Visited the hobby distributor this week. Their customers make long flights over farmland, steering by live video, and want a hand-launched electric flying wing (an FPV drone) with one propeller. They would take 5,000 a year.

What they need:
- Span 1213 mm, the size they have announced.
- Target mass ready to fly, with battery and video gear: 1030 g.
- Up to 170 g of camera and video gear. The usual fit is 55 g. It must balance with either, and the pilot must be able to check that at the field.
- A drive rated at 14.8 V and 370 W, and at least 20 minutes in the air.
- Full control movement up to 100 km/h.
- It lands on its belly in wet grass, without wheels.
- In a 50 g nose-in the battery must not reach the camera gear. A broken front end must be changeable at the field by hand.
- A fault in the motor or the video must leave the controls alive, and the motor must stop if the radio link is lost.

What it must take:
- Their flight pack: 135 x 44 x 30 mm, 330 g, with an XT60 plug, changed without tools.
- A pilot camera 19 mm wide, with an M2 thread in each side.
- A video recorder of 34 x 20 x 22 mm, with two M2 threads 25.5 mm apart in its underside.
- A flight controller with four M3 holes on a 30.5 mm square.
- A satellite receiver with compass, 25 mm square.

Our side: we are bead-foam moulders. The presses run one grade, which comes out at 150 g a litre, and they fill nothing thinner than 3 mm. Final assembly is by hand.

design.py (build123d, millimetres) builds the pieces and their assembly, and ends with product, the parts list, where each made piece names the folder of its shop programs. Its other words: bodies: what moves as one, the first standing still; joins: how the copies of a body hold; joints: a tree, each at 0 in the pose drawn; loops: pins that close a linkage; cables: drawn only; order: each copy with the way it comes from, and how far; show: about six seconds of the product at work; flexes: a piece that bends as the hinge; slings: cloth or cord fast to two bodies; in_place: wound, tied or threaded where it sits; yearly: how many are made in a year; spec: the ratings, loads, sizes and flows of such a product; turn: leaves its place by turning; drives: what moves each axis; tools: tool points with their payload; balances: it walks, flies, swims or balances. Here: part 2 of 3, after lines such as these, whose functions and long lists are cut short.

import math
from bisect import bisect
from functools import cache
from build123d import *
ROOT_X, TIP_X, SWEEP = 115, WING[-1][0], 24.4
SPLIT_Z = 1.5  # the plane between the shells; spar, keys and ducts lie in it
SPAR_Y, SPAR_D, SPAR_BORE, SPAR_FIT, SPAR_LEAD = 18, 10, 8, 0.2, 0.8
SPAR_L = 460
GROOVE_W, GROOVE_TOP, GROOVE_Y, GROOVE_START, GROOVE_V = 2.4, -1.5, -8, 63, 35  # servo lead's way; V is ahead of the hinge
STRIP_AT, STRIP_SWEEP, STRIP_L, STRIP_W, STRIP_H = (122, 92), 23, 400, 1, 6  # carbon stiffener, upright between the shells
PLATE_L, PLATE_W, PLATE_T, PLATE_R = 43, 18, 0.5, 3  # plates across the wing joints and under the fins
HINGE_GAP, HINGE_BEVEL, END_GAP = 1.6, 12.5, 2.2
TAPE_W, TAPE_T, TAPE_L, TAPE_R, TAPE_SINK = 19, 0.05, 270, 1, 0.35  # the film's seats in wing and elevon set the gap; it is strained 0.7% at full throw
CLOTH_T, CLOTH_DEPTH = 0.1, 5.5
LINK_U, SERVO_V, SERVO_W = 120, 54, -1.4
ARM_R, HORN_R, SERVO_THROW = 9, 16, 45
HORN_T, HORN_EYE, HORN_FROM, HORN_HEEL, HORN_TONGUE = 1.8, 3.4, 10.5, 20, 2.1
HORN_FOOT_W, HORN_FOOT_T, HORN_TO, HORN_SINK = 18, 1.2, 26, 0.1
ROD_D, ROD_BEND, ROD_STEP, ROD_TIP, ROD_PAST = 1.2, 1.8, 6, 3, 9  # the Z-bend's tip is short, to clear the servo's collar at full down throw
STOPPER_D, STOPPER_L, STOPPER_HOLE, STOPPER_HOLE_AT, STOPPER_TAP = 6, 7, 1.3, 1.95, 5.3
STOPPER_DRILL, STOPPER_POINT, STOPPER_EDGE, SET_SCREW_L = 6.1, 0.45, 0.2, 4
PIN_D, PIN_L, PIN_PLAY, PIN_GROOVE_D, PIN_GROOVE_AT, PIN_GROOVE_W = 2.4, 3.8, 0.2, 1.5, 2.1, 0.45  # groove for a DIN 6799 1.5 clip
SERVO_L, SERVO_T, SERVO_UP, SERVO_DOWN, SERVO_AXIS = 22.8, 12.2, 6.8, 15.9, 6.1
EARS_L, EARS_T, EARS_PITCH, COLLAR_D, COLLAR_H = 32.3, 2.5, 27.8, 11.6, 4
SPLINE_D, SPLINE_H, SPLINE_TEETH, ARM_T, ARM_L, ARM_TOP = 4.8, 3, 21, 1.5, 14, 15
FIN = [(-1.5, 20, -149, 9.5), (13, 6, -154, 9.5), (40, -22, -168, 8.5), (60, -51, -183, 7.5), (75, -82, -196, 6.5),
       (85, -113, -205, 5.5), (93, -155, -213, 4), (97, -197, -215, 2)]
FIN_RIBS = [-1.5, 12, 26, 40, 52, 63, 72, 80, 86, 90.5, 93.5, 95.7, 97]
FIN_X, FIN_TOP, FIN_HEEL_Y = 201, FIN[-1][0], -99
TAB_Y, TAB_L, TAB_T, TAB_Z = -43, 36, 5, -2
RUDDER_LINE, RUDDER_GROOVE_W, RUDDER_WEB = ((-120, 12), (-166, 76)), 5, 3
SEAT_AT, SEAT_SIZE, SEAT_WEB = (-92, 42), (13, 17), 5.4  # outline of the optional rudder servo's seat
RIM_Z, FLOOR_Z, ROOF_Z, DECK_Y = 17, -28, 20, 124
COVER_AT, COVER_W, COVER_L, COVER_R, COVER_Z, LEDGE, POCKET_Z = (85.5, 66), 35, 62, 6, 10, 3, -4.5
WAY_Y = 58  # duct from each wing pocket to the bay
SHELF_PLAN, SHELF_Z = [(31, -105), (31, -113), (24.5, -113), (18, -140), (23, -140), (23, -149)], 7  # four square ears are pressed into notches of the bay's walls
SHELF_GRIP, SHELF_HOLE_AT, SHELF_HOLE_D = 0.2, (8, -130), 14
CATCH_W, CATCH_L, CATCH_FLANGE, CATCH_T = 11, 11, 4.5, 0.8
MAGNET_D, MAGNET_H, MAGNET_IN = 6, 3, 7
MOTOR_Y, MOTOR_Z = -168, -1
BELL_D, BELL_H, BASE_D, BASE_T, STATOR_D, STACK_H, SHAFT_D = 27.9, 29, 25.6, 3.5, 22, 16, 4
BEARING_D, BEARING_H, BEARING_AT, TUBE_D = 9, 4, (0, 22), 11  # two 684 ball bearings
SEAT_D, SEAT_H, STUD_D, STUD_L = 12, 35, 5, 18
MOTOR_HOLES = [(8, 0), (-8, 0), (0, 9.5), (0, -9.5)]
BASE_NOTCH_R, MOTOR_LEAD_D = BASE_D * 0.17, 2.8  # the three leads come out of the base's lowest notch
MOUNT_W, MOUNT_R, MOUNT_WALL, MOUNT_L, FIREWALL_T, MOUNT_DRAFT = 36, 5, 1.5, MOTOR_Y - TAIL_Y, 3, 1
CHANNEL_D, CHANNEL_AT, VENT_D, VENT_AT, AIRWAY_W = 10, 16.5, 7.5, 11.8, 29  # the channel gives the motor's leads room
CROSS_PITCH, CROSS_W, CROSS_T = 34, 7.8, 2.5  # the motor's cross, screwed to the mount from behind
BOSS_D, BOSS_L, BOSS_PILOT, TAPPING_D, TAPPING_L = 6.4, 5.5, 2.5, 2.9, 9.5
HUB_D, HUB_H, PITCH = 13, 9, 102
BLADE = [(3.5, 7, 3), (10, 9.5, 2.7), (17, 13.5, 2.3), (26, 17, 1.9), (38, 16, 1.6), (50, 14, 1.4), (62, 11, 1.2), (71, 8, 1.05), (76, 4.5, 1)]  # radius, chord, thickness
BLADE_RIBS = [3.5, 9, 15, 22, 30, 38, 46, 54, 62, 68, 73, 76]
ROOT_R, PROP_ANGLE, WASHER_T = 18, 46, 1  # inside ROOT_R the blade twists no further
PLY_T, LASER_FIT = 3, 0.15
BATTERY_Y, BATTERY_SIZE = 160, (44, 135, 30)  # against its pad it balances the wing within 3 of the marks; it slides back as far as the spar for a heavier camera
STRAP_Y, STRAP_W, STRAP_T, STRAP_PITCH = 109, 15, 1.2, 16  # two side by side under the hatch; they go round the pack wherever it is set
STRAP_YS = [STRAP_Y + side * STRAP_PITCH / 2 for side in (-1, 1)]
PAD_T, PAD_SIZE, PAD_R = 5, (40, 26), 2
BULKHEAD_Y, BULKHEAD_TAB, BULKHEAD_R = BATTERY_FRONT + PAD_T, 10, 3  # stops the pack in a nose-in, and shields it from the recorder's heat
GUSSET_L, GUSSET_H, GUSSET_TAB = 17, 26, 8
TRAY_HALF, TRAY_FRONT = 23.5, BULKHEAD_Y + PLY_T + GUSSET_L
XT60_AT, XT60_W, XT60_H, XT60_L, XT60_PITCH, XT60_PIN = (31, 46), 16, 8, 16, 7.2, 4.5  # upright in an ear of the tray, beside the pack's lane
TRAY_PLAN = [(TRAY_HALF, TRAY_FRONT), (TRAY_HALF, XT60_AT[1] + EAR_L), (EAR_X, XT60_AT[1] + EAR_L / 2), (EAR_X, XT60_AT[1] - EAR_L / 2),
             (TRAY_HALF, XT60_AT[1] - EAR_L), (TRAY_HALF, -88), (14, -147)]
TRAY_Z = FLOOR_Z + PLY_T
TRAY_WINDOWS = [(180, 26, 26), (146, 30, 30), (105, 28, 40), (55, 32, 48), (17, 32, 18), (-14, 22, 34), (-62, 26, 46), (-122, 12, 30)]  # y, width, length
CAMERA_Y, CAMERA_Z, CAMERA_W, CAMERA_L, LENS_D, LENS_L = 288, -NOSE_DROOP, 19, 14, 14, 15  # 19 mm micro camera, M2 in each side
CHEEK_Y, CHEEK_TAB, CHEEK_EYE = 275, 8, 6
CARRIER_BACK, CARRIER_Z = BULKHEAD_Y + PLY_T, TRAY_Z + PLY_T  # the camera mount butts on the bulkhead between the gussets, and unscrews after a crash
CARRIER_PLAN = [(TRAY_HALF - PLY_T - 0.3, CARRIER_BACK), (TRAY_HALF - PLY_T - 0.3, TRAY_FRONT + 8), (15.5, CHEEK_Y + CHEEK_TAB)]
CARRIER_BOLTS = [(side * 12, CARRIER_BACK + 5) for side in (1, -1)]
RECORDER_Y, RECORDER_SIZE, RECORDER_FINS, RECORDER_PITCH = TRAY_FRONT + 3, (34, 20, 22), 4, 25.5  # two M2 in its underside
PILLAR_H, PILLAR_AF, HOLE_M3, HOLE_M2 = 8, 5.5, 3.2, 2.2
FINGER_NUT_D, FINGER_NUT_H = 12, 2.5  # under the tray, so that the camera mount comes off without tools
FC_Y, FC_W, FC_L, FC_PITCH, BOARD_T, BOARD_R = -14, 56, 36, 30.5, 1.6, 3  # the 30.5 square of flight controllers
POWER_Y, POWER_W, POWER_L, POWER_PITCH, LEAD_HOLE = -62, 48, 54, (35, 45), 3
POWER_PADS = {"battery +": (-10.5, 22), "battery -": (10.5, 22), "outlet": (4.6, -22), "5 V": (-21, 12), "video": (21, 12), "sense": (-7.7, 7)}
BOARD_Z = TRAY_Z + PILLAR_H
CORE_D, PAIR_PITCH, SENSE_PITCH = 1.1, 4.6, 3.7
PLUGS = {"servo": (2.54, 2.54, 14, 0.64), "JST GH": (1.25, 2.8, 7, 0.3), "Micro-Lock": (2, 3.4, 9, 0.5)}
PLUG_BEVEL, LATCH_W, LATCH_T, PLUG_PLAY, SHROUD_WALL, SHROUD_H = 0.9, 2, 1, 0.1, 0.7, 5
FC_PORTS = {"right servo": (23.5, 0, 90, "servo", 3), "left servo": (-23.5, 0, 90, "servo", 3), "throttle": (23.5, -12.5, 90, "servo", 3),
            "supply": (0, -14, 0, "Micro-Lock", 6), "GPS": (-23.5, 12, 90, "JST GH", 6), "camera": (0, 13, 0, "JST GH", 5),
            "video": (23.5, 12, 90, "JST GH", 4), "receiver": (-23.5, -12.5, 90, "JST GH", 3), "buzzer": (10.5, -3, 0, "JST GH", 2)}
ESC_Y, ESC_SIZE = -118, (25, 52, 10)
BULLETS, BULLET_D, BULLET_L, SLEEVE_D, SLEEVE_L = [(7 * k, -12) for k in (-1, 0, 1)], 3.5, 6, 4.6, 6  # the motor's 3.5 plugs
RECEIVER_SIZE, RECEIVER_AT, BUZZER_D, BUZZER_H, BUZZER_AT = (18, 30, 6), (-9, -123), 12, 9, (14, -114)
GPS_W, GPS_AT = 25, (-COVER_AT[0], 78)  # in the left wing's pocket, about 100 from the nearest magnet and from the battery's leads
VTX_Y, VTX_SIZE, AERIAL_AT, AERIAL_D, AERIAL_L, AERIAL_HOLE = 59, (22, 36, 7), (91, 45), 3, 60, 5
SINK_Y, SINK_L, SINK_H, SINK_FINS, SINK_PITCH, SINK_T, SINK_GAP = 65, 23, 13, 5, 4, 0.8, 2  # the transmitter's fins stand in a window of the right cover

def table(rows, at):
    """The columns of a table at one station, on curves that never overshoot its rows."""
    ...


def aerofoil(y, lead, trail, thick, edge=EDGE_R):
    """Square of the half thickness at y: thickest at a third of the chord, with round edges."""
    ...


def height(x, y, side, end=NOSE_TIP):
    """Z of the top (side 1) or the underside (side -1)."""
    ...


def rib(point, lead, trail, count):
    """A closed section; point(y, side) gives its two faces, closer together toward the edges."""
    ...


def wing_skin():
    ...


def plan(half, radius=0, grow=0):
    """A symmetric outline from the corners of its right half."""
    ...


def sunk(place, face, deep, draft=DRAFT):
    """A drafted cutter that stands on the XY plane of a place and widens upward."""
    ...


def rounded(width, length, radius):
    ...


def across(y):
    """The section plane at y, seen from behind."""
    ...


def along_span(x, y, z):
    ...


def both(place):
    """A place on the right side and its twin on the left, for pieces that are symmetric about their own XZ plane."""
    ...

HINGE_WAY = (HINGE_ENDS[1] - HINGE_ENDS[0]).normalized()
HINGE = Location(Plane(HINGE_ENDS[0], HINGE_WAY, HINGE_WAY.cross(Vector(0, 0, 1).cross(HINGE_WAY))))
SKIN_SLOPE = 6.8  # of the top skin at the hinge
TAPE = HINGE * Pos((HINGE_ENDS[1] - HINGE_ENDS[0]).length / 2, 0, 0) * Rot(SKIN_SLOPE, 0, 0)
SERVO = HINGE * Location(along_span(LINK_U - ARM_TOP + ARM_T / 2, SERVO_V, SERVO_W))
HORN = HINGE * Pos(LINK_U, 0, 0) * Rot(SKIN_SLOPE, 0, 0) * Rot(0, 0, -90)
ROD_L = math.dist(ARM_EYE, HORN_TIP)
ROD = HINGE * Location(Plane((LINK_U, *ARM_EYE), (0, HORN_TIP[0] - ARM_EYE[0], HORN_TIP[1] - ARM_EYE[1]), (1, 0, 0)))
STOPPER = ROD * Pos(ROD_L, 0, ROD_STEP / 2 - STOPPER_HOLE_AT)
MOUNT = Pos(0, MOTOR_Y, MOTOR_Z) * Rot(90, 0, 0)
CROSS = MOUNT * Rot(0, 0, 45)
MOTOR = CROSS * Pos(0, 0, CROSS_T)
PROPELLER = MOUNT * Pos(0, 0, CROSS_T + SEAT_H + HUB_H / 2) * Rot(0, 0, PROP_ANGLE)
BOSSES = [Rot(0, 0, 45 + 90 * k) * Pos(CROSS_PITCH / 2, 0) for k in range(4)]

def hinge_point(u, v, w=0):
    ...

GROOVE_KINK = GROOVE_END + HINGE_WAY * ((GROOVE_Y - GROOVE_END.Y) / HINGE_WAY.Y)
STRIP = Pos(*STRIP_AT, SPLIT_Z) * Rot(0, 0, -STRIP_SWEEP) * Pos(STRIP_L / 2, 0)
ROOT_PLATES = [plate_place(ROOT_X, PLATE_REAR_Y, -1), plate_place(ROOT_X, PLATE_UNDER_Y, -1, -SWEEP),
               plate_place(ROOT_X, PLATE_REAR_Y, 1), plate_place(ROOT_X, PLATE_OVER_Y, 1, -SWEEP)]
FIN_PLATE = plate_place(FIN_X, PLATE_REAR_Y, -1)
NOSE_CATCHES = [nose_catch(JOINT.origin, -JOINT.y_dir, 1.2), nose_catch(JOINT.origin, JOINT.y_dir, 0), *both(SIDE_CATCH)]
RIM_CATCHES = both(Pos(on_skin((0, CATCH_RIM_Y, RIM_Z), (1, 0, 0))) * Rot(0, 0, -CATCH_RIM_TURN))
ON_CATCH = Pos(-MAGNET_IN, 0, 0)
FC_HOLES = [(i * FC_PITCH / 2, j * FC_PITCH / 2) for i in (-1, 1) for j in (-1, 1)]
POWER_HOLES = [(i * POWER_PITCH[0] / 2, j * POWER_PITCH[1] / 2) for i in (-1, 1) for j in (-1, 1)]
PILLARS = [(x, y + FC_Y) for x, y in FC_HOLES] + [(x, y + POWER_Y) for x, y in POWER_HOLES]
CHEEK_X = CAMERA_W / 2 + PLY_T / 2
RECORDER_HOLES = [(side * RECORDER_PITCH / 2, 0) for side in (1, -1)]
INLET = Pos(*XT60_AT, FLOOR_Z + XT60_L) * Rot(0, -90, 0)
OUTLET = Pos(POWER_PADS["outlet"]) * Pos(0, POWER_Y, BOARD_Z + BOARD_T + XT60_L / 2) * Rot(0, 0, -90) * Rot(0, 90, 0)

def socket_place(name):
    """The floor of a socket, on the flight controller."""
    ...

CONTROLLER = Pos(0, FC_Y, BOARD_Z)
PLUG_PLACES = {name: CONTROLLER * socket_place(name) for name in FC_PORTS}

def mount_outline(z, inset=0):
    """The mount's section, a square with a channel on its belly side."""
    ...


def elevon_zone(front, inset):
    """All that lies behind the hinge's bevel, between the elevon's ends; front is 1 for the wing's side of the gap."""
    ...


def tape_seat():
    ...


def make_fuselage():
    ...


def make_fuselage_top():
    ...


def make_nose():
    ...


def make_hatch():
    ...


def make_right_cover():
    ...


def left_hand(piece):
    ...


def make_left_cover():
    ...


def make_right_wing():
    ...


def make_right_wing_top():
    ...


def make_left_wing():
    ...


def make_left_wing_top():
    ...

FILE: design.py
def horn_seats():
    return [sunk(HORN * Pos((HORN_FROM + HORN_TO) / 2, 0, -HORN_SINK), rounded(HORN_TO - HORN_FROM + 0.6, HORN_FOOT_W + 0.6, 0.3), 4, 12),
            sunk(HORN * Pos((HORN_FROM + 1 + HORN_HEEL) / 2, 0, -HORN_TONGUE - 0.2), rounded(HORN_HEEL - HORN_FROM - 0.6, HORN_T + 0.2, 0.2), 6, 8)]


@cache
def make_right_elevon():
    with BuildPart() as elevon:
        add(wing_skin())
        add(elevon_zone(-1, END_GAP), mode=Mode.INTERSECT)
        add([tape_seat(), *horn_seats()], mode=Mode.SUBTRACT)
    return elevon.part


def make_left_elevon():
    return left_hand(make_right_elevon())


def fin_rib(z):
    lead, trail, thick = table(FIN, z)
    return rib(lambda y, side: Vector(side * math.sqrt(aerofoil(y, lead, trail, thick)), y, z), lead, trail, 20)


def make_fin():
    front = FIN[0][1] + 5
    with BuildPart() as fin:
        add(Solid.make_loft([fin_rib(z) for z in FIN_RIBS]))
        with BuildSketch(Plane.YZ):  # the root follows the wing's top
            with BuildLine():
                top = Spline([(y, height(FIN_X, y, 1)) for y in (front + (FIN_HEEL_Y - front) * k / 8 for k in range(9))])
                Polyline(top @ 1, (FIN_HEEL_Y, -5), (front, -5), top @ 0)
            make_face()
        extrude(amount=10, both=True, mode=Mode.SUBTRACT)
        with BuildSketch(Plane.YZ):
            with Locations((TAB_Y, TAB_Z)):
                RectangleRounded(TAB_L, 20, 2, align=(Align.CENTER, Align.MIN))
        extrude(amount=TAB_T / 2, both=True)
        for side in (1, -1):
            with BuildSketch(Plane.YZ.offset(side * RUDDER_WEB / 2)):  # hinge groove of the optional rudder
                SlotCenterPoint(tuple((a + b) / 2 for a, b in zip(*RUDDER_LINE)), RUDDER_LINE[1], RUDDER_GROOVE_W)
            extrude(amount=side * 5, mode=Mode.SUBTRACT)
            with BuildSketch(Plane.YZ.offset(side * SEAT_WEB / 2)):
                with Locations(SEAT_AT):
                    Ellipse(*SEAT_SIZE)
                    Ellipse(*(r - 2 for r in SEAT_SIZE), mode=Mode.SUBTRACT)
            extrude(amount=side * 5, mode=Mode.SUBTRACT)
    return fin.part


# ======== Moulded plastics
def blade_angle(r):
    return math.atan(PITCH / (2 * math.pi * math.hypot(r, ROOT_R)))


def blade_plane(r):
    """At radius r along X; its x runs along the chord to the leading edge, which points to the motor."""
    return Plane((r, 0, 0), (0, -math.cos(blade_angle(r)), -math.sin(blade_angle(r))), (1, 0, 0))


def blade_section(r):
    chord, thick = table(BLADE, r)

    def point(x, side):
        return blade_plane(r).from_local_coords((x, math.sqrt(aerofoil(x, chord / 2, -chord / 2, thick, 0.4)) * (side + 0.35)))
    return rib(point, chord / 2, -chord / 2, 10)


def make_propeller():
    blade = Solid.make_loft([blade_section(r) for r in BLADE_RIBS])
    with BuildPart() as propeller:
        with BuildSketch():
            Circle(HUB_D / 2)
        extrude(amount=HUB_H / 2, both=True, taper=1.5)
        add([blade, blade.rotate(Axis.Z, 180)])
        Hole((STUD_D + 0.05) / 2)
    return propeller.part


def make_motor_mount():
    with BuildPart() as mount:
        loft([mount_outline(-FIREWALL_T), mount_outline(MOUNT_L)], ruled=True)
        loft([mount_outline(0, MOUNT_WALL), mount_outline(MOUNT_L + 1, MOUNT_WALL)], ruled=True, mode=Mode.SUBTRACT)
        fillet(mount.faces().filter_by(Plane.XY).sort_by(Axis.Z)[1].edges(), MOUNT_WALL / 3)
        with BuildSketch(Plane.XY.offset(-FIREWALL_T)):
            with Locations(*BOSSES):
                Circle(BOSS_D / 2)
        extrude(amount=-BOSS_L, taper=MOUNT_DRAFT)
        fillet([wire.edge() for wire in mount.faces().filter_by(Plane.XY).group_by(Axis.Z)[1][0].inner_wires()], MOUNT_WALL / 4)
        with Locations(*BOSSES):
            Hole(BOSS_PILOT / 2, FIREWALL_T + BOSS_L)
        with PolarLocations(VENT_AT, 4):  # the motor's leads pass the lowest vent
            Hole(VENT_D / 2, FIREWALL_T)
        Hole(VENT_D / 2, FIREWALL_T)
    return mount.part


def make_horn():
    """Its origin lies on the hinge line, X aft along the skin."""
    with BuildPart() as horn:
        with BuildSketch(Plane.XZ):
            Polygon((HORN_FROM + 1, -HORN_TONGUE), (HORN_HEEL, -HORN_TONGUE), (HORN_HEEL, 2), (HORN_EYE - 0.5, HORN_R + 1.5),
                    (1 - HORN_EYE, HORN_R - 2), (HORN_FROM + 1, 2), align=None)
            with Locations((0, HORN_R)):
                Circle(HORN_EYE)
                Circle((PIN_D + PIN_PLAY) / 2, mode=Mode.SUBTRACT)
        extrude(amount=HORN_T / 2, both=True)
        with BuildSketch(Plane.XZ):  # the foot
            with Locations((HORN_FROM, -HORN_SINK)):
                Rectangle(HORN_TO - HORN_FROM, HORN_FOOT_T, align=Align.MIN)
        extrude(amount=HORN_FOOT_W / 2, both=True, taper=0.8)
    return horn.part


# ======== Wire, turned and stamped pieces
def make_pushrod():
    """The Z-bend's cross leg stands on the Z axis; the long leg runs along X."""
    step = ROD_STEP / 2
    with BuildPart() as rod:
        with BuildLine() as path:
            FilletPolyline((-ROD_TIP, 0, -step), (0, 0, -step), (0, 0, step), (ROD_L + ROD_PAST, 0, step), radius=ROD_BEND)
        with BuildSketch(Plane((-ROD_TIP, 0, -step), z_dir=(1, 0, 0))):
            Circle(ROD_D / 2)
        sweep(path=path.line)
    return rod.part


def make_stopper():
    """Clamps the pushrod at any length, which sets the elevon's reflex; its pin turns in the horn."""
    r, pin, groove_r, edge, tap_drill = STOPPER_D / 2, PIN_D / 2, PIN_GROOVE_D / 2, STOPPER_EDGE, 2.5 / 2
    with BuildPart() as stopper:
        with BuildSketch(Plane.XZ):
            Polygon((0, -PIN_L), (pin - edge, -PIN_L), (pin, edge - PIN_L), (pin, -PIN_GROOVE_AT - PIN_GROOVE_W), (groove_r, -PIN_GROOVE_AT - PIN_GROOVE_W),
                    (groove_r, -PIN_GROOVE_AT), (pin, -PIN_GROOVE_AT), (pin, 0), (r - edge, 0), (r, edge), (r, STOPPER_L - edge), (r - edge, STOPPER_L),
                    (tap_drill, STOPPER_L), (tap_drill, STOPPER_L - STOPPER_DRILL), (0, STOPPER_L - STOPPER_DRILL - STOPPER_POINT), align=None)
        revolve(axis=Axis.Z)
        with Locations((0, 0, STOPPER_L)):
            Hole(3 / 2, STOPPER_TAP)  # M3
        with Locations((0, 0, STOPPER_HOLE_AT)):
            Cylinder(STOPPER_HOLE / 2, 2 * STOPPER_D, rotation=(0, 90, 0), mode=Mode.SUBTRACT)
    return stopper.part


def make_catch_plate():
    with BuildPart() as plate:
        with BuildSketch(Plane.XZ) as section:
            Polygon((-CATCH_L, 0), (-CATCH_L, -CATCH_T), (-CATCH_T, -CATCH_T), (-CATCH_T, -CATCH_FLANGE), (0, -CATCH_FLANGE), (0, 0), align=None)
            fillet(section.vertices().sort_by_distance((-CATCH_T, -CATCH_T))[0], CATCH_T)
            fillet(section.vertices().sort_by_distance((0, 0))[0], 2 * CATCH_T)
        extrude(amount=CATCH_W / 2, both=True)
    return plate.part


def make_joint_plate():
    with BuildPart() as plate:
        with BuildSketch():
            RectangleRounded(PLATE_L, PLATE_W, PLATE_R)
        extrude(amount=PLATE_T)
    return plate.part


def make_hinge_tape():
    with BuildPart() as tape:
        with BuildSketch():
            RectangleRounded(TAPE_L, TAPE_W, TAPE_R)
        extrude(amount=TAPE_T)
    return tape.part


def make_hinge_cloth():
    """As it lies in the groove: up the wing's bevel, along under the film and down the elevon's bevel."""
    bevel, top = math.tan(math.radians(HINGE_BEVEL)), -TAPE_T / 2
    with BuildPart() as cloth:
        with BuildSketch(Plane.YZ):
            add(plan([(HINGE_GAP / 2 - z * bevel, z) for z in (-CLOTH_DEPTH, top)]))
            add(plan([(HINGE_GAP / 2 - CLOTH_T - z * bevel, z) for z in (-CLOTH_DEPTH - 1, top - CLOTH_T)]), mode=Mode.SUBTRACT)
        extrude(amount=TAPE_L / 2, both=True)
    return cloth.part


def make_battery_pad():
    with BuildPart() as pad:
        with BuildSketch():
            RectangleRounded(*PAD_SIZE, PAD_R)
        extrude(amount=PAD_T)
    return pad.part


# ======== Plywood and the power board
def make_tray():
    with BuildPart() as tray:
        with BuildSketch() as outline:
            Polygon(*TRAY_PLAN[::-1], *((-x, y) for x, y in (TRAY_PLAN[0], *TRAY_PLAN[-2:])), align=None)
            fillet(outline.vertices(), 3)
            for y, width, length in TRAY_WINDOWS:
                with Locations((0, y)):
                    RectangleRounded(width, length, 4, mode=Mode.SUBTRACT)
            with Locations(*((side * (BATTERY_SIZE[0] / 2 + 3), STRAP_Y) for side in (-1, 1))):  # notches for the straps
                Rectangle(6, 2 * STRAP_PITCH, mode=Mode.SUBTRACT)
            with Locations((0, BULKHEAD_Y + PLY_T / 2)):
                Rectangle(BULKHEAD_TAB + LASER_FIT, PLY_T + LASER_FIT, mode=Mode.SUBTRACT)
            with Locations(*((side * TRAY_HALF, CARRIER_BACK + GUSSET_L / 2) for side in (-1, 1))):
                Rectangle(2 * PLY_T + LASER_FIT, GUSSET_TAB + LASER_FIT, mode=Mode.SUBTRACT)
            with Locations(XT60_AT):
                Rectangle(XT60_H + LASER_FIT, XT60_W + LASER_FIT, mode=Mode.SUBTRACT)
            with Locations(*PILLARS, *CARRIER_BOLTS):
                Circle(HOLE_M3 / 2, mode=Mode.SUBTRACT)
        extrude(amount=PLY_T)
    return tray.part


def make_bulkhead():
    """Stands across the tray by a tab; Y is up."""
    with BuildPart() as bulkhead:
        with BuildSketch() as outline:
            Rectangle(2 * TRAY_HALF, BATTERY_SIZE[2], align=(Align.CENTER, Align.MIN))
            fillet(outline.vertices().group_by(Axis.Y)[-1], BULKHEAD_R)
            Rectangle(BULKHEAD_TAB, PLY_T, align=(Align.CENTER, Align.MAX))
        extrude(amount=PLY_T)
    return bulkhead.part


def make_gusset():
    """Props the bulkhead from ahead; X runs forward, Y up."""
    with BuildPart() as gusset:
        with BuildSketch():
            Polygon((0, 0), (GUSSET_L - 2, 0), (GUSSET_L - 2, PLY_T), (PLY_T, GUSSET_H), (0, GUSSET_H), align=None)
            with Locations((GUSSET_L / 2, 0)):
                Rectangle(GUSSET_TAB, PLY_T, align=(Align.CENTER, Align.MAX))
        extrude(amount=PLY_T)
    return gusset.part


def make_camera_mount():
    with BuildPart() as mount:
        with BuildSketch():
            add(plan(CARRIER_PLAN, 2))
            with Locations((-CHEEK_X, CHEEK_Y), (CHEEK_X, CHEEK_Y)):
                Rectangle(PLY_T + LASER_FIT, CHEEK_TAB + LASER_FIT, mode=Mode.SUBTRACT)
            with Locations(*CARRIER_BOLTS):
                Circle(HOLE_M3 / 2, mode=Mode.SUBTRACT)
            with Locations((0, RECORDER_Y)):
                with Locations(*RECORDER_HOLES):
                    Circle(HOLE_M2 / 2, mode=Mode.SUBTRACT)
                RectangleRounded(RECORDER_PITCH / 2, RECORDER_SIZE[1] + 6, 4, mode=Mode.SUBTRACT)  # air passes under the recorder
        extrude(amount=PLY_T)
    return mount.part


def make_shelf():
    with BuildPart() as shelf:
        with BuildSketch():
            add(plan(SHELF_PLAN, 1))
            with Locations(SHELF_HOLE_AT):
                Circle(SHELF_HOLE_D / 2, mode=Mode.SUBTRACT)  # lets the speed controller's heat out, and a finger in to lift the shelf
        extrude(amount=PLY_T)
    return shelf.part


def make_camera_cheek():
    """Stands on the camera mount by a tab; X runs forward, Y up."""
    eye, half = (CAMERA_Y - CHEEK_Y, CAMERA_Z - CARRIER_Z), CHEEK_TAB / 2
    with BuildPart() as cheek:
        with BuildSketch():
            Polygon((-half, -PLY_T), (half, -PLY_T), (half, 0), (half + 3, 0), (eye[0] + 4, eye[1] - 4), (eye[0] - 2, eye[1] + 5),
                    (-half - 4, 9), (-half - 4, 0), (-half, 0), align=None)
            with Locations(eye):
                Circle(CHEEK_EYE)
                Circle(HOLE_M2 / 2, mode=Mode.SUBTRACT)
        extrude(amount=PLY_T)
    return cheek.part


def make_power_board():
    """Measures and smooths the battery's supply, and shares it out through three fuses: motor, 5 V and video."""
    with BuildPart() as board:
        with BuildSketch():
            RectangleRounded(POWER_W, POWER_L, BOARD_R)
            with Locations(*POWER_HOLES):
                Circle(HOLE_M3 / 2, mode=Mode.SUBTRACT)
            with Locations(*(spot for name, spot in POWER_PADS.items() if name[-1] in "+-")):
                Circle(LEAD_HOLE / 2, mode=Mode.SUBTRACT)
            with Locations(POWER_PADS["outlet"]):
                with GridLocations(XT60_PITCH, 0, 2, 1):
                    Circle(XT60_PIN / 2, mode=Mode.SUBTRACT)
        extrude(amount=BOARD_T)
    return board.part


# ======== Bought units
ON_FLOOR = (Align.CENTER, Align.CENTER, Align.MIN)


def make_motor_base():
    with BuildPart() as base:
        with BuildSketch():
            Circle(BASE_D / 2)
            with PolarLocations(BASE_D / 2, 4, 45):
                Circle(BASE_NOTCH_R, mode=Mode.SUBTRACT)  # open between the four arms
            with Locations(*MOTOR_HOLES):
                Circle(3 / 2, mode=Mode.SUBTRACT)
        extrude(amount=BASE_T)
        Cylinder(TUBE_D / 2, BEARING_AT[1] + BEARING_H, align=ON_FLOOR)  # carries stator and bearings
        Hole(BEARING_D / 2 - 1)
        with Locations(*((0, 0, z) for z in BEARING_AT)):
            Cylinder(BEARING_D / 2, BEARING_H, align=ON_FLOOR, mode=Mode.SUBTRACT)
    return base.part


def make_motor_cross():
    with BuildPart() as cross:
        with BuildSketch():
            with PolarLocations(0, 2, angular_range=180):
                SlotCenterToCenter(CROSS_PITCH, CROSS_W)
            Circle(CROSS_W)
            Circle(SHAFT_D, mode=Mode.SUBTRACT)
            with PolarLocations(CROSS_PITCH / 2, 4):
                Circle(HOLE_M3 / 2, mode=Mode.SUBTRACT)
        extrude(amount=CROSS_T)
        with Locations(*(Pos(spot) * Rot(180, 0, 0) for spot in MOTOR_HOLES)):
            CounterSinkHole(HOLE_M3 / 2, 6.72 / 2, counter_sink_angle=90)  # ISO 10642 M3
    return cross.part


def make_motor_stator():
    with BuildPart() as stator:
        with Locations((0, 0, (BASE_T + BELL_H - 2.6) / 2)):
            Cylinder(STATOR_D / 2, STACK_H)  # the teeth's tips
            Cylinder(STATOR_D / 2 - 1, BELL_H - BASE_T - 4.6)  # the coils stand out at both ends
            Cylinder(TUBE_D / 2, BELL_H, mode=Mode.SUBTRACT)
            with PolarLocations(STATOR_D * 0.45, 12):
                Box(STATOR_D * 0.3, 0.9, BELL_H, mode=Mode.SUBTRACT)
    return stator.part


def make_motor_bell():
    with BuildPart() as bell:
        with BuildSketch(Plane.XY.offset(BASE_T + 0.5)):
            Circle(BELL_D / 2)
            Circle(BELL_D / 2 - 1, mode=Mode.SUBTRACT)
        extrude(amount=BELL_H - BASE_T - 1.5)
        with BuildSketch(Plane.XY.offset((BASE_T + BELL_H - 2.6 - STACK_H) / 2)):  # fourteen magnets
            with PolarLocations(STATOR_D / 2 + 1.25, 14):
                Rectangle(2, 4)
        extrude(amount=STACK_H)
        with BuildSketch(Plane.XY.offset(BELL_H - 2.5)):
            Circle(BELL_D / 2)
            with PolarLocations((SEAT_D + STATOR_D) / 4 + 0.3, 6, 30):
                RectangleRounded(4.4, 4.8, 0.9, mode=Mode.SUBTRACT)  # air windows
        extrude(amount=1.5)
        chamfer(bell.edges().group_by(Axis.Z)[-1].sort_by(SortBy.LENGTH)[-1], 0.6)
        with Locations((0, 0, BELL_H - 2.5)):
            Cylinder(SEAT_D / 2, SEAT_H - BELL_H + 2.5, align=ON_FLOOR)  # propeller adapter
        with Locations((0, 0, SEAT_H)):
            with PolarLocations((SEAT_D + STUD_D) / 4 + 0.5, 18):
                Box((SEAT_D - STUD_D) / 2, 0.4, 0.6, mode=Mode.SUBTRACT)  # the knurl that drives the hub
        with Locations((0, 0, -1.5)):
            Cylinder(SHAFT_D / 2, BELL_H, align=ON_FLOOR)
        with Locations((0, 0, -0.6)):
            Cylinder(SHAFT_D / 2 + 1, 0.5, align=ON_FLOOR)  # circlip
        with Locations((0, 0, SEAT_H)):
            Cylinder(STUD_D / 2, STUD_L, align=ON_FLOOR)
        chamfer(bell.edges().group_by(Axis.Z)[-1], 0.5)
    return bell.part


def make_servo_case():
    mid = SERVO_AXIS - SERVO_L / 2
    with BuildPart() as case:
        with Locations((mid, 0, -SERVO_DOWN)):
            Box(SERVO_L, SERVO_T, SERVO_UP + SERVO_DOWN, align=ON_FLOOR)
        fillet(case.edges().filter_by(Axis.Z), 0.6)
        for z in (3.6, -10.2):  # seams between lid, middle and floor
            with BuildSketch(Plane.XY.offset(z)):
                with Locations((mid, 0)):
                    Rectangle(SERVO_L + 1, SERVO_T + 1)
                    Rectangle(SERVO_L - 0.5, SERVO_T - 0.5, mode=Mode.SUBTRACT)
            extrude(amount=0.25, mode=Mode.SUBTRACT)
        with BuildSketch():
            with Locations((mid, 0)):
                RectangleRounded(EARS_L, SERVO_T, 1)
                with GridLocations(EARS_PITCH, 0, 2, 1):
                    Circle(1, mode=Mode.SUBTRACT)
        extrude(amount=EARS_T)
        with BuildSketch(Plane.XY.offset(SERVO_UP)):
            Circle(COLLAR_D / 2)
            with Locations((-6.6, 0)):
                Circle(2.8)
        extrude(amount=COLLAR_H)
        with Locations((0, 0, SERVO_UP + COLLAR_H)):
            Hole(SPLINE_D / 2 + 0.2, 2)
        with Locations((SERVO_AXIS, 0, 4 - SERVO_DOWN)):
            Box(3, 3.9, 1.7, mode=Mode.SUBTRACT)  # where the lead comes out
    return case.part


def make_servo_output():
    top = SERVO_UP + COLLAR_H + SPLINE_H
    with BuildPart() as output:
        with Locations((0, 0, top - SPLINE_H - 2)):
            Cylinder(SPLINE_D / 2, SPLINE_H + 2, align=ON_FLOOR)
        with Locations((0, 0, top - SPLINE_H / 2 + 0.2)):
            with PolarLocations(SPLINE_D / 2, SPLINE_TEETH):
                Box(0.1 * SPLINE_D, 1.3 * SPLINE_D / SPLINE_TEETH, SPLINE_H - 0.4, mode=Mode.SUBTRACT)
        with Locations((0, 0, top)):
            Hole(2 / 2, SPLINE_H + 1)  # M2
    return output.part


def make_servo_arm():
    low = SERVO_UP + COLLAR_H + 0.5
    with BuildPart() as arm:
        with Locations((0, 0, low)):
            Cylinder(SPLINE_D / 2 + 1.2, ARM_TOP - low, align=ON_FLOOR)
        with BuildSketch(Plane.XY.offset(ARM_TOP - ARM_T)):
            Polygon((0, -2.8), (ARM_L - 2, -2), (ARM_L - 2, 2), (0, 2.8), align=None)
            with Locations((ARM_L - 2, 0)):
                Circle(2)
            with Locations((ARM_R, 0), (ARM_R + 3, 0)):
                Circle((ROD_D + 0.1) / 2, mode=Mode.SUBTRACT)
        extrude(amount=ARM_T)
        with Locations((0, 0, low)):
            Cylinder(SPLINE_D / 2 - 0.01, SPLINE_H - 0.5, align=ON_FLOOR, mode=Mode.SUBTRACT)
            with PolarLocations(SPLINE_D / 2, SPLINE_TEETH, -90):
                Box(0.4, 0.25, SPLINE_H - 0.5, align=ON_FLOOR)
        Hole(HOLE_M2 / 2)
    return arm.part


def make_tube(d, bore, length):
    with BuildPart() as tube:
        Cylinder(d / 2, length, align=ON_FLOOR)
        Hole(bore / 2)
    return tube.part


def make_block(size, edge):
    """A plain unit, standing on z = 0."""
    with BuildPart() as block:
        Box(*size, align=ON_FLOOR)
        fillet(block.edges().filter_by(Axis.Y), edge)
    return block.part


def make_strap():
    """Hook-and-loop tape round battery and tray; its end laps over the top."""
    wide, high = BATTERY_SIZE[0], BATTERY_SIZE[2] + PLY_T
    with BuildPart() as strap:
        with BuildSketch(Plane.XZ):
            with Locations((0, high / 2)):
                RectangleRounded(wide + 2 * STRAP_T, high + 2 * STRAP_T, STRAP_T + 0.1)
                RectangleRounded(wide, high, 0.1, mode=Mode.SUBTRACT)
            with Locations((3, high + 1.5 * STRAP_T)):
                Rectangle(wide - 10, STRAP_T)
        extrude(amount=STRAP_W / 2, both=True)
    return strap.part


def make_xt60(socket):
    """An XT60 half along X: the socket's shroud takes the other's nose."""
    def corners(inset):
        w, h = XT60_W / 2 - inset, XT60_H / 2 - inset
        return (-w, -h), (w - 2, -h), (w, 2 - h), (w, h - 2), (w - 2, h), (-w, h)

    with BuildPart() as plug:
        with BuildSketch(Plane.YZ):
            Polygon(*corners(0), align=None)
        extrude(amount=-XT60_L if socket else XT60_L / 2)
        with BuildSketch(Plane.YZ):
            Polygon(*corners(1 if socket else 0.98), align=None)
        extrude(amount=-XT60_L / 2, mode=Mode.SUBTRACT if socket else Mode.ADD)
    return plug.part


def plug_outline(kind, poles, grow=0):
    """A plug seen from above, with its key; grown, the inside and outside of its socket."""
    pitch, thick, *_ = PLUGS[kind]
    half, front = poles * pitch / 2 + (0.1 if kind == "servo" else 0.5), thick / 2
    key = [(half, front - PLUG_BEVEL), (half - PLUG_BEVEL, front)] if kind == "servo" else [(half, front), (LATCH_W / 2, front), (LATCH_W / 2, front + LATCH_T)]
    return plan([(half, -front), *key], 0, grow)


def make_socket(kind, poles):
    pitch, _, _, pin = PLUGS[kind]
    with BuildPart() as socket:
        extrude(Pos(0, 0, -SHROUD_WALL) * plug_outline(kind, poles, PLUG_PLAY + SHROUD_WALL), SHROUD_WALL + SHROUD_H, (0, 0, 1))
        extrude(plug_outline(kind, poles, PLUG_PLAY), SHROUD_H, (0, 0, 1), mode=Mode.SUBTRACT)
        with GridLocations(pitch, 0, poles, 1):
            Box(pin, pin, SHROUD_H - 1, align=ON_FLOOR)
    return socket.part


def make_flight_controller():
    with BuildPart() as board:
        with BuildSketch():
            RectangleRounded(FC_W, FC_L, BOARD_R)
            with Locations(*FC_HOLES):
                Circle(HOLE_M3 / 2, mode=Mode.SUBTRACT)
        extrude(amount=BOARD_T)
        for spot, size in (((0, 0), (10, 10, 1.4)), ((11, 6), (4, 4, 1)), ((-11, 0), (3.2, 9, 6.5)), ((-11, 8), (5, 5, 3))):  # processor, gyro, USB, camera's regulator
            with Locations((*spot, BOARD_T)):
                Box(*size, align=ON_FLOOR)
        add([socket_place(name) * make_socket(*port[3:]) for name, port in FC_PORTS.items()])
    return board.part


def make_plug(name):
    """The plug for that socket of the flight controller."""
    kind, poles = FC_PORTS[name][3:]
    pitch, _, high, pin = PLUGS[kind]
    with BuildPart() as plug:
        extrude(plug_outline(kind, poles), high, (0, 0, 1))
        with GridLocations(pitch, 0, poles, 1):
            Box(pin - 0.04, pin - 0.04, SHROUD_H, align=ON_FLOOR, mode=Mode.SUBTRACT)  # the contacts grip the pins
    return plug.part


def make_camera():
    with BuildPart() as camera:
        Box(CAMERA_W, CAMERA_L, CAMERA_W)
        chamfer(camera.edges().filter_by(Axis.Y), 1.5)
        with BuildSketch(across(CAMERA_L / 2)):
            Circle(LENS_D / 2)
        extrude(amount=-LENS_L)
        chamfer(camera.edges().group_by(Axis.Y)[-1], 1)
        with Locations(Plane.YZ.offset(CAMERA_W / 2), Plane.ZY.offset(CAMERA_W / 2)):
            Hole(2 / 2, 4)  # M2
    return camera.part


def make_video_transmitter():
    """Its aerial and the fins of its heat sink stand up through the cover."""
    with BuildPart() as transmitter:
        add(make_block(VTX_SIZE, 1.5))
        with Locations((AERIAL_AT[0] - COVER_AT[0], AERIAL_AT[1] - VTX_Y, VTX_SIZE[2])):
            Cylinder(AERIAL_D, 4, align=ON_FLOOR)
            Cylinder(AERIAL_D / 2, AERIAL_L, align=ON_FLOOR)
        with Locations((0, SINK_Y - VTX_Y, VTX_SIZE[2])):
            with GridLocations(SINK_PITCH, 0, SINK_FINS, 1):
                Box(SINK_T, SINK_L, SINK_H, align=ON_FLOOR)
    return transmitter.part

def make_recorder():
    """Its boards lie under a finned heat sink."""
    with BuildPart() as recorder:
        add(make_block(RECORDER_SIZE, 1))
        for k in range(1, RECORDER_FINS):
            with BuildSketch(Plane.XY.offset(RECORDER_SIZE[2] - 3.5 * k)):
                Rectangle(*RECORDER_SIZE[:2])
                Rectangle(RECORDER_SIZE[0] - 12, RECORDER_SIZE[1] - 4, mode=Mode.SUBTRACT)
            extrude(amount=2, mode=Mode.SUBTRACT)
        with Locations(*RECORDER_HOLES):
            Cylinder(2 / 2, 5, align=ON_FLOOR, mode=Mode.SUBTRACT)  # M2
    return recorder.part


def make_gps():
    with BuildPart() as gps:
        with BuildSketch():
            RectangleRounded(GPS_W, GPS_W, 2)
        extrude(amount=4)
        with BuildSketch(Plane.XY.offset(4)):
            RectangleRounded(18, 18, 1.5)  # patch aerial
        extrude(amount=4)
    return gps.part


def make_pillar():
    with BuildPart() as pillar:
        with BuildSketch():
            RegularPolygon(PILLAR_AF / 2, 6, major_radius=False)
            Circle(3 / 2, mode=Mode.SUBTRACT)  # M3
        extrude(amount=PILLAR_H)
    return pillar.part


def make_screw(d, length, head_d, head_h):
    """Pan head with a cross recess."""
    with BuildPart() as screw:
        Cylinder(head_d / 2, head_h, align=ON_FLOOR)
        fillet(screw.edges().group_by(Axis.Z)[-1], head_h / 2)
        with Locations((0, 0, head_h)):
            Box(head_d / 2, d / 5, head_h, mode=Mode.SUBTRACT)
            Box(d / 5, head_d / 2, head_h, mode=Mode.SUBTRACT)
        with Locations((0, 0, -length)):
            Cylinder(d / 2, length, align=ON_FLOOR)
    return screw.part


def make_tapping_screw():
    with BuildPart() as screw:
        add(make_screw(TAPPING_D, TAPPING_L, 5.5, 2.4))
        chamfer(screw.edges().group_by(Axis.Z)[0], 1.1)
    return screw.part


def make_countersunk_screw():
    """M3 x 6 with a hexagon socket."""
    with BuildPart() as screw:
        with BuildSketch(Plane.XZ):
            Polygon((0, -6), (1.2, -6), (1.5, -5.7), (1.5, -1.86), (3.36, 0), (0, 0), align=None)
        revolve(axis=Axis.Z)
        with BuildSketch():
            RegularPolygon(1, 6, major_radius=False)
        extrude(amount=-1.3, mode=Mode.SUBTRACT)
    return screw.part


def make_speed_controller():
    with BuildPart() as controller:
        add(make_block(ESC_SIZE, 2.5))
        with Locations(*((*spot, ESC_SIZE[2]) for spot in BULLETS)):
            Hole(BULLET_D / 2 - 0.02, BULLET_L + 0.5)  # sockets for the motor's sprung plugs
    return controller.part


def make_bullet():
    with BuildPart() as bullet:
        Cylinder(SLEEVE_D / 2, SLEEVE_L, align=ON_FLOOR)
        with Locations((0, 0, -BULLET_L)):
            Cylinder(BULLET_D / 2, BULLET_L, align=ON_FLOOR)
        chamfer(bullet.edges().group_by(Axis.Z)[0], 0.5)
    return bullet.part


def make_set_screw():
    with BuildPart() as screw:
        with Locations((0, 0, -SET_SCREW_L)):
            Cylinder(3 / 2, SET_SCREW_L, align=ON_FLOOR)
        chamfer(screw.edges().group_by(Axis.Z)[0], 0.5)
        with BuildSketch():
            RegularPolygon(0.75, 6, major_radius=False)
        extrude(amount=-2, mode=Mode.SUBTRACT)
    return screw.part


def make_clip():
    with BuildPart() as clip:
        with BuildSketch():
            Circle(2)
            Circle(PIN_GROOVE_D / 2, mode=Mode.SUBTRACT)
            Rectangle(3, 1.28, align=(Align.MIN, Align.CENTER), mode=Mode.SUBTRACT)
        extrude(amount=0.4)
    return clip.part


def make_lock_nut(d, flats, hexagon, high):
    with BuildPart() as nut:
        with BuildSketch():
            RegularPolygon(flats / 2, 6, major_radius=False)
        extrude(amount=hexagon)
        Cylinder(0.47 * flats, high, align=ON_FLOOR)
        fillet(nut.edges().group_by(Axis.Z)[-1], 0.12 * d)
        Hole(d / 2)
    return nut.part


def make_finger_nut():
    with BuildPart() as nut:
        Cylinder(FINGER_NUT_D / 2, FINGER_NUT_H, align=ON_FLOOR)
        with PolarLocations(FINGER_NUT_D / 2, 30):
            Box(0.6, 0.6, 3 * FINGER_NUT_H, mode=Mode.SUBTRACT)  # knurl
        Hole(3 / 2)  # M3
    return nut.part


def make_magnet():
    with BuildPart() as magnet:
        Cylinder(MAGNET_D / 2, MAGNET_H, align=ON_FLOOR)
    return magnet.part


POSE = Pos(0, 0, FIN_TOP) * Rot(0, 180, 0)
ARM = SERVO * Rot(0, 0, 90)
UNDER = Rot(180, 0, 0)

if __name__ == "__main__":
    fin, horn, pushrod, stopper, tape = make_fin(), make_horn(), make_pushrod(), make_stopper(), make_hinge_tape()
    catch_plate, joint_plate, cheek, magnet, strap = make_catch_plate(), make_joint_plate(), make_camera_cheek(), make_magnet(), make_strap()
    servo_case, servo_output, servo_arm, set_screw, clip = make_servo_case(), make_servo_output(), make_servo_arm(), make_set_screw(), make_clip()
    bearing, strip = make_tube(BEARING_D, SHAFT_D + 0.04, BEARING_H), make_block((STRIP_W, STRIP_L, STRIP_H), 0.1)
    pillar, lead_plug, bullet, countersunk_screw, tapping_screw = make_pillar(), make_plug("throttle"), make_bullet(), make_countersunk_screw(), make_tapping_screw()
    m3x6, m3x5, m2x6, m2x4 = make_screw(3, 6, 5.6, 2.4), make_screw(3, 5, 5.6, 2.4), make_screw(2, 6, 4, 1.6), make_screw(2, 4, 4, 1.6)
    cloth, gusset, m3x10, finger_nut = make_hinge_cloth(), make_gusset(), make_screw(3, 10, 5.6, 2.4), make_finger_nut()
    assembly = Compound(children=[
        POSE * make_fuselage(),  # Fuselage-1
        POSE * make_fuselage_top(),  # Fuselage top-1
        POSE * make_nose(),  # Nose-1
        POSE * make_hatch(),  # Hatch-1
        POSE * make_right_cover(),  # Right cover-1
        POSE * make_left_cover(),  # Left cover-1
        POSE * make_right_wing(),  # Right wing-1
        POSE * make_left_wing(),  # Left wing-1
        POSE * make_right_wing_top(),  # Right wing top-1
        POSE * make_left_wing_top(),  # Left wing top-1
        POSE * make_right_elevon(),  # Right elevon-1
        POSE * make_left_elevon(),  # Left elevon-1
        *[POSE * Pos(side * FIN_X, 0, 0) * fin for side in (1, -1)],  # Fin
        POSE * along_span(-SPAR_L / 2, SPAR_Y, SPLIT_Z).location * make_tube(SPAR_D, SPAR_BORE, SPAR_L),  # Spar-1
        *[POSE * place * strip for place in both(STRIP * Pos(0, 0, -STRIP_H / 2) * Rot(0, 0, 90))],  # Stiffener
        *[POSE * place * joint_plate for seat in (*ROOT_PLATES, FIN_PLATE) for place in both(seat)],  # Joint plate
        *[POSE * place * catch_plate for place in NOSE_CATCHES + RIM_CATCHES],  # Catch plate
        *[POSE * place * ON_CATCH * magnet for place in NOSE_CATCHES + RIM_CATCHES],  # Magnet
        *[POSE * place * tape for place in both(TAPE * Pos(0, 0, -TAPE_T / 2))],  # Hinge tape
        *[POSE * place * cloth for place in both(TAPE)],  # Hinge cloth
        *[POSE * place * horn for place in both(HORN)],  # Horn
        *[POSE * place * servo_case for place in both(SERVO)],  # Servo case
        *[POSE * place * servo_output for place in both(SERVO)],  # Servo output
        *[POSE * place * servo_arm for place in both(ARM)],  # Servo arm
        *[POSE * place * m2x4 for place in both(SERVO * Pos(0, 0, ARM_TOP))],  # Arm screw
        *[POSE * place * pushrod for place in both(ROD)],  # Pushrod
        *[POSE * place * stopper for place in both(STOPPER)],  # Rod stopper
        *[POSE * place * set_screw for place in both(STOPPER * Pos(0, 0, STOPPER_HOLE_AT + ROD_D / 2 + SET_SCREW_L))],  # Set screw
        *[POSE * place * clip for place in both(STOPPER * Pos(0, 0, -PIN_GROOVE_AT - PIN_GROOVE_W + 0.025))],  # Clip
        POSE * MOUNT * make_motor_mount(),  # Motor mount-1
        POSE * CROSS * make_motor_cross(),  # Motor cross-1
        *[POSE * MOUNT * spot * Pos(0, 0, CROSS_T) * tapping_screw for spot in BOSSES],  # Cross screw
        POSE * MOTOR * make_motor_base(),  # Motor base-1
        POSE * MOTOR * make_motor_stator(),  # Motor stator-1
        *[POSE * MOTOR * Pos(0, 0, z) * bearing for z in BEARING_AT],  # Motor bearing
        POSE * MOTOR * make_motor_bell(),  # Motor bell-1
        *[POSE * CROSS * Pos(spot) * UNDER * countersunk_screw for spot in MOTOR_HOLES],  # Motor screw
        POSE * PROPELLER * make_propeller(),  # Propeller-1
        POSE * MOTOR * Pos(0, 0, SEAT_H + HUB_H) * make_tube(10, 5.3, WASHER_T),  # Propeller washer-1
        POSE * MOTOR * Pos(0, 0, SEAT_H + HUB_H + WASHER_T) * make_lock_nut(STUD_D, 8, 4.7, 6.2),  # Propeller nut-1
        POSE * Pos(0, 0, FLOOR_Z) * make_tray(),  # Tray-1
        POSE * across(CARRIER_BACK).location * Pos(0, TRAY_Z) * make_bulkhead(),  # Bulkhead-1
        *[POSE * along_span(x, CARRIER_BACK, TRAY_Z).location * gusset for x in (TRAY_HALF - PLY_T, -TRAY_HALF)],  # Gusset
        POSE * across(BULKHEAD_Y).location * Pos(0, TRAY_Z + BATTERY_SIZE[2] / 2) * make_battery_pad(),  # Battery pad-1
        POSE * Pos(0, 0, TRAY_Z) * make_camera_mount(),  # Camera mount-1
        *[POSE * Pos(*spot, CARRIER_Z) * m3x10 for spot in CARRIER_BOLTS],  # Mount screw
        *[POSE * Pos(*spot, FLOOR_Z) * UNDER * finger_nut for spot in CARRIER_BOLTS],  # Finger nut
        *[POSE * along_span(side * CHEEK_X - PLY_T / 2, CHEEK_Y, CARRIER_Z).location * cheek for side in (1, -1)],  # Camera cheek
        POSE * Pos(0, CAMERA_Y, CAMERA_Z) * make_camera(),  # Camera-1
        *[POSE * place * m2x6 for place in both(along_span(CAMERA_W / 2 + PLY_T, CAMERA_Y, CAMERA_Z).location)],  # Camera screw
        POSE * Pos(0, RECORDER_Y, CARRIER_Z) * make_recorder(),  # Recorder-1
        *[POSE * Pos(x, RECORDER_Y + y, TRAY_Z) * UNDER * m2x6 for x, y in RECORDER_HOLES],  # Recorder screw
        *[POSE * Pos(*spot, TRAY_Z) * pillar for spot in PILLARS],  # Pillar
        *[POSE * Pos(*spot, FLOOR_Z) * UNDER * m3x6 for spot in PILLARS],  # Tray screw
        *[POSE * Pos(*spot, BOARD_Z + BOARD_T) * m3x5 for spot in PILLARS],  # Board screw
        POSE * CONTROLLER * make_flight_controller(),  # Flight controller-1
        *[POSE * PLUG_PLACES[name] * lead_plug for name in ("right servo", "left servo", "throttle")],  # Lead plug
        POSE * PLUG_PLACES["supply"] * make_plug("supply"),  # Supply plug-1
        POSE * PLUG_PLACES["GPS"] * make_plug("GPS"),  # GPS plug-1
        POSE * PLUG_PLACES["camera"] * make_plug("camera"),  # Camera plug-1
        POSE * PLUG_PLACES["video"] * make_plug("video"),  # Video plug-1
        POSE * PLUG_PLACES["receiver"] * make_plug("receiver"),  # Receiver plug-1
        POSE * PLUG_PLACES["buzzer"] * make_plug("buzzer"),  # Buzzer plug-1
        POSE * Pos(0, POWER_Y, BOARD_Z) * make_power_board(),  # Power board-1
        POSE * OUTLET * make_xt60(False),  # Power outlet-1
        POSE * OUTLET * make_xt60(True),  # Controller plug-1
        POSE * Pos(0, ESC_Y, TRAY_Z) * make_speed_controller(),  # Speed controller-1
        *[POSE * Pos(x, ESC_Y + y, TRAY_Z + ESC_SIZE[2]) * bullet for x, y in BULLETS],  # Motor plug
        POSE * Pos(0, BATTERY_Y, TRAY_Z) * make_block(BATTERY_SIZE, 2.5),  # Battery-1
        *[POSE * Pos(0, y, FLOOR_Z) * strap for y in STRAP_YS],  # Battery strap
        POSE * INLET * make_xt60(True),  # Power socket-1
        POSE * INLET * make_xt60(False),  # Battery plug-1
        POSE * Pos(0, 0, SHELF_Z) * make_shelf(),  # Shelf-1
        POSE * Pos(*GPS_AT, POCKET_Z) * make_gps(),  # GPS module-1
        POSE * Pos(*BUZZER_AT, SHELF_Z + PLY_T) * make_tube(BUZZER_D, 2, BUZZER_H),  # Buzzer-1
        POSE * Pos(COVER_AT[0], VTX_Y, POCKET_Z) * make_video_transmitter(),  # Video transmitter-1
        POSE * Pos(*RECEIVER_AT, SHELF_Z + PLY_T) * make_block(RECEIVER_SIZE, 1.5),  # Receiver-1
    ])


# ======== The product
def at(*point):
    """A point or place of the airframe, as it lies."""
    place = point[0] if isinstance(point[0], Location) else Pos(*point)
    return [round(v, 4) for v in (POSE * place).position]


def way(*direction):
    """A direction of the airframe, or the Z axis of a place, as it lies."""
    v = Plane(direction[0]).z_dir if isinstance(direction[0], Location) else Vector(*direction)
    return [round(c, 6) for c in (-v.X, v.Y, -v.Z)]


def copies(name, count, first=1):
    return [f"{name}-{k}" for k in range(first, first + count)]


def made(folder, material, finish, **more):
    return {"folder": folder, "material": material, "finish": finish, **more}


def unit(name, material, finish, grams, **more):
    return {"bought": name, "material": material, "finish": finish, "grams": grams, **more}


def tapped(d, pitch, start, stop, male=False):
    return {"male": male, "d": d, "pitch": pitch, "from": list(start), "to": list(stop)}


def put(names, direction, travel, **more):
    return {"put": [names] if isinstance(names, str) else names, "from": direction, "travel": travel, **more}


def headings(points):
    return [(Vector(*points[min(k + 1, len(points) - 1)]) - Vector(*points[max(k - 1, 0)])).normalized() for k in range(len(points))]


def cable(d, colour, *points):
    """A lead through points of the airframe."""
    return {"d": d, "finish": f"{colour} plastic", "through": [["airframe", at(*p), way(*w)] for p, w in zip(points, headings(points))]}


def port(name, pin):
    """A core's last two points, down into its plug on the flight controller; pins count from 0."""
    kind, poles = FC_PORTS[name][3:]
    pitch, _, high, _ = PLUGS[kind]
    return [(PLUG_PLACES[name] * Pos((pin - (poles - 1) / 2) * pitch, 0, high + up)).position for up in (3, 0)]


def loom(colours, points, name, on_edge=False):
    """A flat lead, core beside core, that ends in a plug on the flight controller; None leaves a pin empty."""
    sides = [Vector(0, 0, 1) if on_edge else Vector(w.Y, -w.X, 0).normalized() for w in headings(points)]
    pitch = CORE_D if on_edge else math.copysign(CORE_D, sides[-1].dot(Plane(PLUG_PLACES[name]).x_dir))
    return [cable(CORE_D, colour, *(Vector(*p) + side * ((pin - (len(colours) - 1) / 2) * pitch) for p, side in zip(points, sides)), *port(name, pin))
            for pin, colour in enumerate(colours) if colour]


def pad(name, up=0, along=0):
    x, y = POWER_PADS[name]
    return x, POWER_Y + y + along, BOARD_Z + BOARD_T + up


def supply_core(pin, colour, name, along, *points):
    """From its pad on the power board to the flight controller's supply plug."""
    over = port("supply", pin)[0] + Vector(0, -4, 4)
    return cable(CORE_D if name == "sense" else 1.5, colour, pad(name, 0, along), pad(name, 6, along), *points, over, *port("supply", pin))


def servo_lead(side):
    """Out of the servo's case, down its trough, along the groove in the underside and through the stub's duct."""
    u, outlet, low = LINK_U - ARM_TOP + ARM_T / 2 - SERVO_DOWN, SERVO_V + SERVO_AXIS, GROOVE_TOP - 1.7 * CORE_D
    in_groove = [(*tuple(point)[:2], low) for point in (hinge_point(u - 12, GROOVE_V), hinge_point(u - 20, GROOVE_V), GROOVE_KINK + HINGE_WAY * 14, GROOVE_KINK + HINGE_WAY * 4)]
    points = [hinge_point(u + 4, outlet - 1, SERVO_W), hinge_point(u + 3.6, outlet + 1.8, SERVO_W), hinge_point(u, outlet + 4.6, SERVO_W),
              hinge_point(u - 4, outlet + 1, SERVO_W), hinge_point(u - 3, GROOVE_V + 6, SERVO_W - 3), hinge_point(u - 5.5, GROOVE_V + 0.2, SERVO_W - 5), *in_groove,
              *((x, GROOVE_Y, z) for x, z in ((GROOVE_KINK.X - 4, low), (GROOVE_KINK.X - 14, low), (ROOT_X + 14, low), (ROOT_X, low), (ROOT_X - 22, SPLIT_Z),
                                              (50, SPLIT_Z), (41, SPLIT_Z))), (30, FC_Y + 2, 8)]
    return [(side * x, y, z) for x, y, z in points]


def motor_lead(k):
    """From its plug in the speed controller, under the shelf and through the firewall's lowest vent into the notch of the motor's base, clear of the bell."""
    x, y = BULLETS[k + 1]
    top, vent = TRAY_Z + ESC_SIZE[2] + SLEEVE_L, (1.6 * k, MOTOR_Z - VENT_AT + (-1 if k else 1.7))
    notch = Pos(0, MOTOR_Y - CROSS_T - BASE_T / 2, MOTOR_Z - BASE_D / 2) * Rot(0, 60 * k, 0) * Pos(0, 0, BASE_NOTCH_R - MOTOR_LEAD_D / 2)
    return [(x, ESC_Y + y, top), (x, ESC_Y + y - 1, top + 5), (0.8 * x, ESC_Y + y - 9, top + 8), (0.5 * x, ESC_Y + y - 19, top + 2 - 3 * (k != 0)),
            *((vent[0], MOTOR_Y + ahead, vent[1]) for ahead in (FIREWALL_T + 4, 0)), notch.position]


def pocket_lead(side):
    """Through the duct from a wing pocket, down the bay's wall and under the spar."""
    return [(side * x, y, z) for x, y, z in ((71, WAY_Y, SPLIT_Z), (62, WAY_Y, SPLIT_Z), (47, WAY_Y, SPLIT_Z), (40, WAY_Y - 3, SPLIT_Z), (38.7, 45, -1),
                                             (37, 30, -6), (36.5, SPAR_Y, -7), (35, 5, -4), (29, FC_Y + 13, -1))]


def elevon_angle(servo):
    """Degrees that the elevon turns for an angle of the servo, both about the hinge's outward direction."""
    v, w = SERVO_V - ARM_R * math.sin(math.radians(servo)), SERVO_W + ARM_R * math.cos(math.radians(servo))
    reach = math.hypot(v, w)
    return math.degrees(math.atan2(w, v) + math.acos((reach ** 2 + HORN_R ** 2 - ROD_L ** 2) / (2 * reach * HORN_R))) - 90 - SKIN_SLOPE


SIDES = {"right": 0, "left": 1}
UP, DOWN, AHEAD, AFT = way(0, 0, 1), way(0, 0, -1), way(0, 1, 0), way(0, -1, 0)
OUTBOARD = [way(place) for place in both(SERVO)]
HINGE_AXES = [OUTBOARD[0], [-c for c in OUTBOARD[1]]]
MOTOR_NAME = "brushless outrunner motor 2216, 1400 KV, 14.8 V 25 A, M5 propeller adapter"
SERVO_NAME = "hobby servo micro 13 g, metal gears, 0.18 N m"
FOAM = "#e2e2e2 plastic"
ESC_FRONT, ESC_TOP = ESC_Y + ESC_SIZE[1] / 2, TRAY_Z + ESC_SIZE[2]
SMALL_PLUGS = [f"{name} plug-1" for name in ("Supply", "GPS", "Camera", "Video", "Receiver", "Buzzer")]
BATTERY_TILT, BATTERY_SWING, BATTERY_SLIDE = 11, 410, 55  # it swings back and up, then slides out between deck and spar


def wing_steps(side, k):
    """One wing, built aside with its servo, linkage, elevon and fin."""
    n, name, out, top = k + 1, side.capitalize(), OUTBOARD[k], way(both(HINGE)[k])
    rod_way = Plane(both(ROD)[k]).x_dir
    return [
        {"group": f"{side} crank", "steps": [{"put": [f"Pushrod-{n}"]}, {"put": [f"Servo arm-{n}"], "along": f"Pushrod-{n}"}]},
        {"group": f"{side} drive", "steps": [
            {"put": [f"Servo case-{n}", f"Servo output-{n}"]}, put(f"@{side} crank", out, 15), put(f"Arm screw-{n}", out, 12)]},
        {"group": f"{side} horn", "steps": [
            {"put": [f"Horn-{n}"]}, put(f"Rod stopper-{n}", out, 12), put(f"Clip-{n}", way(*-rod_way), 8)]},
        {"group": f"{side} linkage", "steps": [
            {"put": [f"@{side} drive"]}, put(f"@{side} horn", way(*rod_way), 25), put(f"Set screw-{n}", out, 10)]},
        {"group": f"{side} elevon", "steps": [{"put": [f"{name} elevon-1"]}, put(f"Hinge tape-{n}", UP, 20)]},
        {"group": f"{side} wing", "steps": [
            {"put": [f"{name} wing-1"]}, put(f"Stiffener-{n}", UP, 20), put(f"{name} wing top-1", UP, 30),
            {"put": [f"@{side} elevon"], "path": [way(0, 0, 2), way(0, -60, 0)]}, put(f"Hinge cloth-{n}", way(both(TAPE * UNDER)[k]), 30),
            put(f"@{side} linkage", top, 40), put(f"Fin-{n}", UP, 30), put(f"Joint plate-{9 + k}", DOWN, 20)]},
    ]


product = {
    "name": "FPV flying wing, 1213 mm span",
    "yearly": 5000,
    "pieces": {
        "Fuselage": made("fuselage", "foam", FOAM),  # EPO bead foam, here and below
        "Fuselage top": made("fuselage_top", "foam", FOAM),
        "Nose": made("nose", "foam", FOAM),
        "Hatch": made("hatch", "foam", FOAM),
        "Right cover": made("right_cover", "foam", FOAM),
        "Left cover": made("left_cover", "foam", FOAM),
        "Right wing": made("right_wing", "foam", FOAM),
        "Left wing": made("left_wing", "foam", FOAM),
        "Right wing top": made("right_wing_top", "foam", FOAM),
        "Left wing top": made("left_wing_top", "foam", FOAM),
        "Right elevon": made("right_elevon", "foam", FOAM),
        "Left elevon": made("left_elevon", "foam", FOAM),
        "Fin": made("fin", "foam", FOAM),
        "Propeller": made("propeller", "PA6-GF30", "black plastic"),
        "Motor mount": made("motor_mount", "PA6-GF30", "black plastic"),
        "Horn": made("horn", "PA6", "white plastic"),
        "Pushrod": made("pushrod", "stainless spring steel 301", "stainless steel"),
        "Rod stopper": made("rod_stopper", "brass C360", "brass", threads=[tapped(3, 0.5, (0, 0, STOPPER_L), (0, 0, STOPPER_L - STOPPER_TAP))]),
        "Catch plate": made("catch_plate", "steel DC01", "zinc steel"),
        "Joint plate": made("joint_plate", "PVC", "white plastic"),
        "Hinge tape": made("hinge_tape", "PET", FOAM, flexible=True),
        "Tray": made("tray", "plywood", "black paint"),
        "Shelf": made("shelf", "plywood", "black paint"),
        "Bulkhead": made("bulkhead", "plywood", "black paint"),
        "Gusset": made("gusset", "plywood", "black paint"),
        "Battery pad": made("battery_pad", "foam", "dark grey plastic"),
        "Camera mount": made("camera_mount", "plywood", "black paint"),
        "Camera cheek": made("camera_cheek", "plywood", "black paint"),
        "Power board": made("power_board", "FR4", "green"),
        "Spar": unit("pultruded carbon tube 10 x 8 x 460", "carbon fibre", "black plastic", 20),
        "Stiffener": unit("pultruded carbon strip 6 x 1 x 400", "carbon fibre", "black plastic", 3.7),
        "Hinge cloth": unit("self-adhesive cloth hinge tape 13 x 0.1, cut to 270", "fabric", "white fabric", 0.4, flexible=True),
        "Motor base": unit(MOTOR_NAME, "aluminium 7075", "black anodised", 9, threads=[tapped(3, 0.5, (*hole, 0), (*hole, BASE_T)) for hole in MOTOR_HOLES]),
        "Motor stator": unit(MOTOR_NAME, "copper on silicon steel", "copper", 30),
        "Motor bearing": unit(MOTOR_NAME, "steel", "steel", 1),
        "Motor bell": unit(MOTOR_NAME, "aluminium and steel", "black anodised", 32, threads=[tapped(STUD_D, 0.8, (0, 0, SEAT_H), (0, 0, SEAT_H + STUD_L), True)]),
        "Motor cross": unit("motor mounting cross, 16 x 19 M3 to 34 pitch", "aluminium 6061", "black anodised", 3),
        "Motor plug": unit("bullet connector 3.5 mm, 45 A, in sleeve", "brass", "black plastic", 0.7),
        "Servo case": unit(SERVO_NAME, "pa6, glass-filled", "black plastic", 12.7),
